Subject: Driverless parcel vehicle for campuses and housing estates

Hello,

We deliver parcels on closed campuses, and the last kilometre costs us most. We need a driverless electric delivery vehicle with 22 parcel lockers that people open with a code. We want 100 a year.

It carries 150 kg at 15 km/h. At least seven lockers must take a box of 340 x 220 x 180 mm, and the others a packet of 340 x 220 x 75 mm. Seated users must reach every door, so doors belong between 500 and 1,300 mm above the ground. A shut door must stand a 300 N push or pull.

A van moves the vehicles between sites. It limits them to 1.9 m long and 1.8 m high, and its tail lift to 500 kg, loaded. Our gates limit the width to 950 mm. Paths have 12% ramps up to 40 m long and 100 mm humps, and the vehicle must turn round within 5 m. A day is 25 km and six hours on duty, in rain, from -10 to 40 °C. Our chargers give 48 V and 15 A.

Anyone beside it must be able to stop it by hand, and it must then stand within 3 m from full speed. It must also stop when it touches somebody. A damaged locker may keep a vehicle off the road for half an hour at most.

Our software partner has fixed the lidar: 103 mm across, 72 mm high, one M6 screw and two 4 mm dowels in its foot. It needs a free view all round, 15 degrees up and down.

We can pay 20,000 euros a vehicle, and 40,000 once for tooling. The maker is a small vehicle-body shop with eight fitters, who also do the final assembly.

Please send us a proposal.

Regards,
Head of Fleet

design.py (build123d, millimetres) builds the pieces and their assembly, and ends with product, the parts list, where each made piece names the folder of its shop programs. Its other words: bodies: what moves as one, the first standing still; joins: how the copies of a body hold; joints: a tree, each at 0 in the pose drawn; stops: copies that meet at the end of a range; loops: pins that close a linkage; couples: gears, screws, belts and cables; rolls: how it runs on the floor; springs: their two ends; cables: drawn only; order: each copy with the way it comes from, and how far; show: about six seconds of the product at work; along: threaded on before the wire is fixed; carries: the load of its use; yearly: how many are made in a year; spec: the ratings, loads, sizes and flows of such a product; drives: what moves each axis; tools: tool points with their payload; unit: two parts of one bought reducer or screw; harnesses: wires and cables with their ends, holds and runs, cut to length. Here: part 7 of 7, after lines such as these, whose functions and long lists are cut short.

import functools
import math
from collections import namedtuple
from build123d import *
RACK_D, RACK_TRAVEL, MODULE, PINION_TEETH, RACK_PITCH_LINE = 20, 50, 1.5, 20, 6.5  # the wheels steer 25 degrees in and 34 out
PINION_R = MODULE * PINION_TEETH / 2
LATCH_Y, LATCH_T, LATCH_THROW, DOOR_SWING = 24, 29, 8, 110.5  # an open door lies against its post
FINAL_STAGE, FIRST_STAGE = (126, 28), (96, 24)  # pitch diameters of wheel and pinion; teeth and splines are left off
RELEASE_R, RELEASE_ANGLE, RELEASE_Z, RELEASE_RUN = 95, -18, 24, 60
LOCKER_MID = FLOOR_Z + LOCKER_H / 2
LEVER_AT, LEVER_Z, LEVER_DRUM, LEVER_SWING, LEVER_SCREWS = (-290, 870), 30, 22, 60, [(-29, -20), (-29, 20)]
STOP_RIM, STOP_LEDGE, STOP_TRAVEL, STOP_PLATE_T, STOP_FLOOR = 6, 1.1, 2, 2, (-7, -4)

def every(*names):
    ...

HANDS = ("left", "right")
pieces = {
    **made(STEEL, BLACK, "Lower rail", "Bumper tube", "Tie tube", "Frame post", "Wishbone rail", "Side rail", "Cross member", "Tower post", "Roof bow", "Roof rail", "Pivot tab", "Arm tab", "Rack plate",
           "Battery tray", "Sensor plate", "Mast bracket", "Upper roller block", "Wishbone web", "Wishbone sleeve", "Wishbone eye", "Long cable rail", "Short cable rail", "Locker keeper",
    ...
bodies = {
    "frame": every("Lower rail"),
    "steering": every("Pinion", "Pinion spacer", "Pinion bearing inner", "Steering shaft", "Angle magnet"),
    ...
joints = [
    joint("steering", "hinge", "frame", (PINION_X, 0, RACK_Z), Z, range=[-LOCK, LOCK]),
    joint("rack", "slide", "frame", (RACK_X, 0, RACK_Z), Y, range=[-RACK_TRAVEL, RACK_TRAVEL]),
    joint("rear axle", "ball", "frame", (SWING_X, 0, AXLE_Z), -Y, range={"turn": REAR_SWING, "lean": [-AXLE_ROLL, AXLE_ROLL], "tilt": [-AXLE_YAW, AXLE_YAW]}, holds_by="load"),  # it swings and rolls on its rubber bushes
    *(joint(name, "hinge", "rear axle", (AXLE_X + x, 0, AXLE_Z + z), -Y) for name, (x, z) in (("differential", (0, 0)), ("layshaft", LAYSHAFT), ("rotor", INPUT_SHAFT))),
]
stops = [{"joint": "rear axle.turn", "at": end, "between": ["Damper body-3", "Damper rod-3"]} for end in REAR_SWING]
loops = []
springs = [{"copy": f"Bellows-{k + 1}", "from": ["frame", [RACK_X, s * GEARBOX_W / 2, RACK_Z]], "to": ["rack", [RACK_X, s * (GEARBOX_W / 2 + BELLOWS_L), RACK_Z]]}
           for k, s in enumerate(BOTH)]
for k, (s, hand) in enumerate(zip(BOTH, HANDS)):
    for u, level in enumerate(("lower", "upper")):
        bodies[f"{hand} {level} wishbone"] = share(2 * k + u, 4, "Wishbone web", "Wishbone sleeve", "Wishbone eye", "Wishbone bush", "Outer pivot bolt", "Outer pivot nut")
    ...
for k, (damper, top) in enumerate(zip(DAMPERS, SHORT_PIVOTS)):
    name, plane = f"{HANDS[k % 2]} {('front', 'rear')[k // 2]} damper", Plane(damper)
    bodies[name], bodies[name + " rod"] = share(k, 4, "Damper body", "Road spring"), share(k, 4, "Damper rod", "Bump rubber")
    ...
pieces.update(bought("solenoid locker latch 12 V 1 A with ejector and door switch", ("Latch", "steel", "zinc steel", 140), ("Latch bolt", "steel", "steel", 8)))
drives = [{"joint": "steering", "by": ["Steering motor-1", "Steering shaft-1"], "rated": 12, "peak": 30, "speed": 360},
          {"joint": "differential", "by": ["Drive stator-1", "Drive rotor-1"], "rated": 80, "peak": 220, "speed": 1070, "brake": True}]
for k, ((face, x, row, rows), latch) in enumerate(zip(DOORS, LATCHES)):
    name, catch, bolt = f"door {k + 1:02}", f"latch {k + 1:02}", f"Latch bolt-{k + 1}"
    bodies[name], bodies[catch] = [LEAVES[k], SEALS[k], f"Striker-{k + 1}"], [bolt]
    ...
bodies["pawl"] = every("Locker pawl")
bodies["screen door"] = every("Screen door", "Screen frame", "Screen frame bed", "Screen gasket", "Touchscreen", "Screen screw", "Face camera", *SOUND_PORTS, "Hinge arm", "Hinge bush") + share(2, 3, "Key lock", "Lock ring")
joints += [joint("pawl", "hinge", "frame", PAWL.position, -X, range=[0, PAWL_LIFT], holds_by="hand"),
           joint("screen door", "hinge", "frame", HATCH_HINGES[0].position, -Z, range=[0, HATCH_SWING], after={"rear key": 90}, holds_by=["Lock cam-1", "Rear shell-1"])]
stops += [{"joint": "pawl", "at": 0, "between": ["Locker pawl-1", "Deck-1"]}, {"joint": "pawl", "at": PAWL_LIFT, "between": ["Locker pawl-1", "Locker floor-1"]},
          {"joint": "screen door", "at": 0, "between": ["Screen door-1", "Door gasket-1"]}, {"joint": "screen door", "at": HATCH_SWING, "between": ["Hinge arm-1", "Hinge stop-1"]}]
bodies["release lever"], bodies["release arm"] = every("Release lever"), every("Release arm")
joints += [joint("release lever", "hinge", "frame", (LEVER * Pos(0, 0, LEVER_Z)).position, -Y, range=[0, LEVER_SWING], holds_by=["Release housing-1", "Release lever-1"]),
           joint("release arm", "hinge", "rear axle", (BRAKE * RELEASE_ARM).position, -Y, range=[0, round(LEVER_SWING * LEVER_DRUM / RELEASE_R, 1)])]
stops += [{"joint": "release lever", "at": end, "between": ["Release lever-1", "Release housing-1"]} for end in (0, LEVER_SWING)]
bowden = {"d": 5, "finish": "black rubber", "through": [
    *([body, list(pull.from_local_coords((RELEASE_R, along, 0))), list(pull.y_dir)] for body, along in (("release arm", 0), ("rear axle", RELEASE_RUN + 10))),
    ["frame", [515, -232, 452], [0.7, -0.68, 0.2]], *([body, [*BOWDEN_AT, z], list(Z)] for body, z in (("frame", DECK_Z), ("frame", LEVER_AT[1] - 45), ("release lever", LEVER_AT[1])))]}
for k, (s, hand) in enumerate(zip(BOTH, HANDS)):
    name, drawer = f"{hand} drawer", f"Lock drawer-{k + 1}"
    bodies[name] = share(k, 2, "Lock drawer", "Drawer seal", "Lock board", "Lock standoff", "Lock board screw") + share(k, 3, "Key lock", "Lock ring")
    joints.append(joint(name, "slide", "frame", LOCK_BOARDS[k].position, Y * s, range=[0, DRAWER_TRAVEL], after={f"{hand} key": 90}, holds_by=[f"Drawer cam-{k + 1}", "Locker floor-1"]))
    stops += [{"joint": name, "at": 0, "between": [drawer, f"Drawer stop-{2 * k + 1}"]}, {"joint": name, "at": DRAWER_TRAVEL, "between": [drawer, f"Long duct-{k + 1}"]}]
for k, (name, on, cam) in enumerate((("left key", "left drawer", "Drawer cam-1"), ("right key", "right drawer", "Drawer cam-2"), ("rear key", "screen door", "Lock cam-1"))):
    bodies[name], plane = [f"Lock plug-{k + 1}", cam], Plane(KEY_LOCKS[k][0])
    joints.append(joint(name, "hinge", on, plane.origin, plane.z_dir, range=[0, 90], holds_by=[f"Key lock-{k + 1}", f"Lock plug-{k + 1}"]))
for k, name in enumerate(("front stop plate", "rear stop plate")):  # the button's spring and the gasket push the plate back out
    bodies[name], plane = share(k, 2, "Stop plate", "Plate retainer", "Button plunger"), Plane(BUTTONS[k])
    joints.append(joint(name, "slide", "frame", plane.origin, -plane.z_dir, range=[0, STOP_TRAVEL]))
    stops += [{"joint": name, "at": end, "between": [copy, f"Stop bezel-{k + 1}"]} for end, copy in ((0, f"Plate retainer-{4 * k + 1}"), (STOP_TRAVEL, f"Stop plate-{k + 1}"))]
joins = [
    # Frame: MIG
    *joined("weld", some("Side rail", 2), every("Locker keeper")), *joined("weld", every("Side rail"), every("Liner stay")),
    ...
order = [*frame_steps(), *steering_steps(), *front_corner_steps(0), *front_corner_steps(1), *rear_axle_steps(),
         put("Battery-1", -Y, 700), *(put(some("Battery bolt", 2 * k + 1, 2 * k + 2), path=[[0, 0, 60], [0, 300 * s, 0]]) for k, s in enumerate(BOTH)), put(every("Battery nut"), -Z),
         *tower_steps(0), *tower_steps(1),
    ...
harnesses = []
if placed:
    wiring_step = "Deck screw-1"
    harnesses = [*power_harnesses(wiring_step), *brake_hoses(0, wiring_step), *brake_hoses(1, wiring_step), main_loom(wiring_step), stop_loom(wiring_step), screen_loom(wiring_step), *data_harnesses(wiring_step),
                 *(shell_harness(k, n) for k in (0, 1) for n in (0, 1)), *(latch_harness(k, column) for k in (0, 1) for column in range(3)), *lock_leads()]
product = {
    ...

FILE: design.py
    "pieces": pieces, "bodies": bodies, "joins": joins, "joints": joints, "stops": stops, "loops": loops, "springs": springs, "cables": [bowden], "drives": drives, "order": order, "harnesses": harnesses,
    "couples": [{"follows": "release arm", "drive": "release lever", "ratio": LEVER_DRUM / RELEASE_R, "cable": True},
                {"follows": "rack", "drive": "steering", "ratio": math.radians(PINION_R), "between": ["Rack-1", "Pinion-1"]},
                *({"follows": f"{hand} rear wheel", "drive": "differential", "ratio": 1, "between": [f"Half shaft-{k + 1}", "Differential-1"], "unit": True} for k, hand in enumerate(HANDS)),  # in a bend the two wheels differ
                {"follows": "layshaft", "drive": "differential", "ratio": -FINAL_STAGE[0] / FINAL_STAGE[1], "between": ["Layshaft-1", "Differential-1"], "unit": True},
                {"follows": "rotor", "drive": "layshaft", "ratio": -FIRST_STAGE[0] / FIRST_STAGE[1], "between": ["Input shaft-1", "Layshaft-1"], "unit": True}],
    "rolls": {"along": [-1, 0, 0], "wheels": [[f"{HANDS[k % 2]} {('front', 'rear')[k // 2]} wheel", f"Tyre-{k + 1}"] for k in range(4)],
              "driven_by": "left rear wheel"},  # both rear wheels drive
    "tools": [{"on": "Locker floor-1", "at": [0, 0, LOCKER_MID], "payload_kg": 150}],
    "carries": [{"on": every("Locker floor", "Shelf"), "newtons": 1470}],
    "show": [{"light": True, "seconds": 0.3}, {"move": {"differential": 360}, "seconds": 1.5}, {"move": {"steering": 175}, "seconds": 0.5}, {"move": {"steering": -175}, "seconds": 1},
             {"move": {"steering": 0, "left lower wishbone": 6, "right lower wishbone": 6, "rear axle.turn": 3.5, "rear axle.lean": 1, "rear axle.tilt": 0}, "seconds": 0.5},
             {"move": {"left lower wishbone": 0, "right lower wishbone": 0, "rear axle.turn": 0, "rear axle.lean": 0, "latch 06": LATCH_THROW, "latch 11": LATCH_THROW, "latch 02": LATCH_THROW}, "seconds": 0.4},
             {"move": {"door 06": 95, "door 11": 80, "door 02": 70}, "seconds": 0.9}, {"move": {"door 06": 0, "door 11": 0, "door 02": 0}, "seconds": 0.9},
             {"move": {"latch 06": 0, "latch 11": 0, "latch 02": 0, "left key": 90, "rear key": 90, "front stop plate": STOP_TRAVEL}, "seconds": 0.2},  # a latch is only pulsed, and the striker pushes its ramp aside
             {"move": {"left drawer": 120, "screen door": 80, "front stop plate": 0}, "seconds": 0.6}, {"move": {"left drawer": 0, "screen door": 0}, "seconds": 0.6}, {"move": {"left key": 0, "rear key": 0}, "seconds": 0.2}],
    "spec": {"size": [1720, 820, 1590], "grams": 250000, "volts": 48, "watts": 2000,
             "work": [{"drive": "steering", "by": "motor", "out": "rack", "travel": 2 * RACK_TRAVEL, "newtons": 550, "rated": 12000}],
             "loads": [{"on": "Locker floor-1", "newtons": 1960, "way": [0, -1, 0]}, {"on": "Large door-1", "newtons": 300, "way": [0, 1, 0]}, {"on": "Small door-3", "newtons": 300, "way": [0, -1, 0]}]},
}
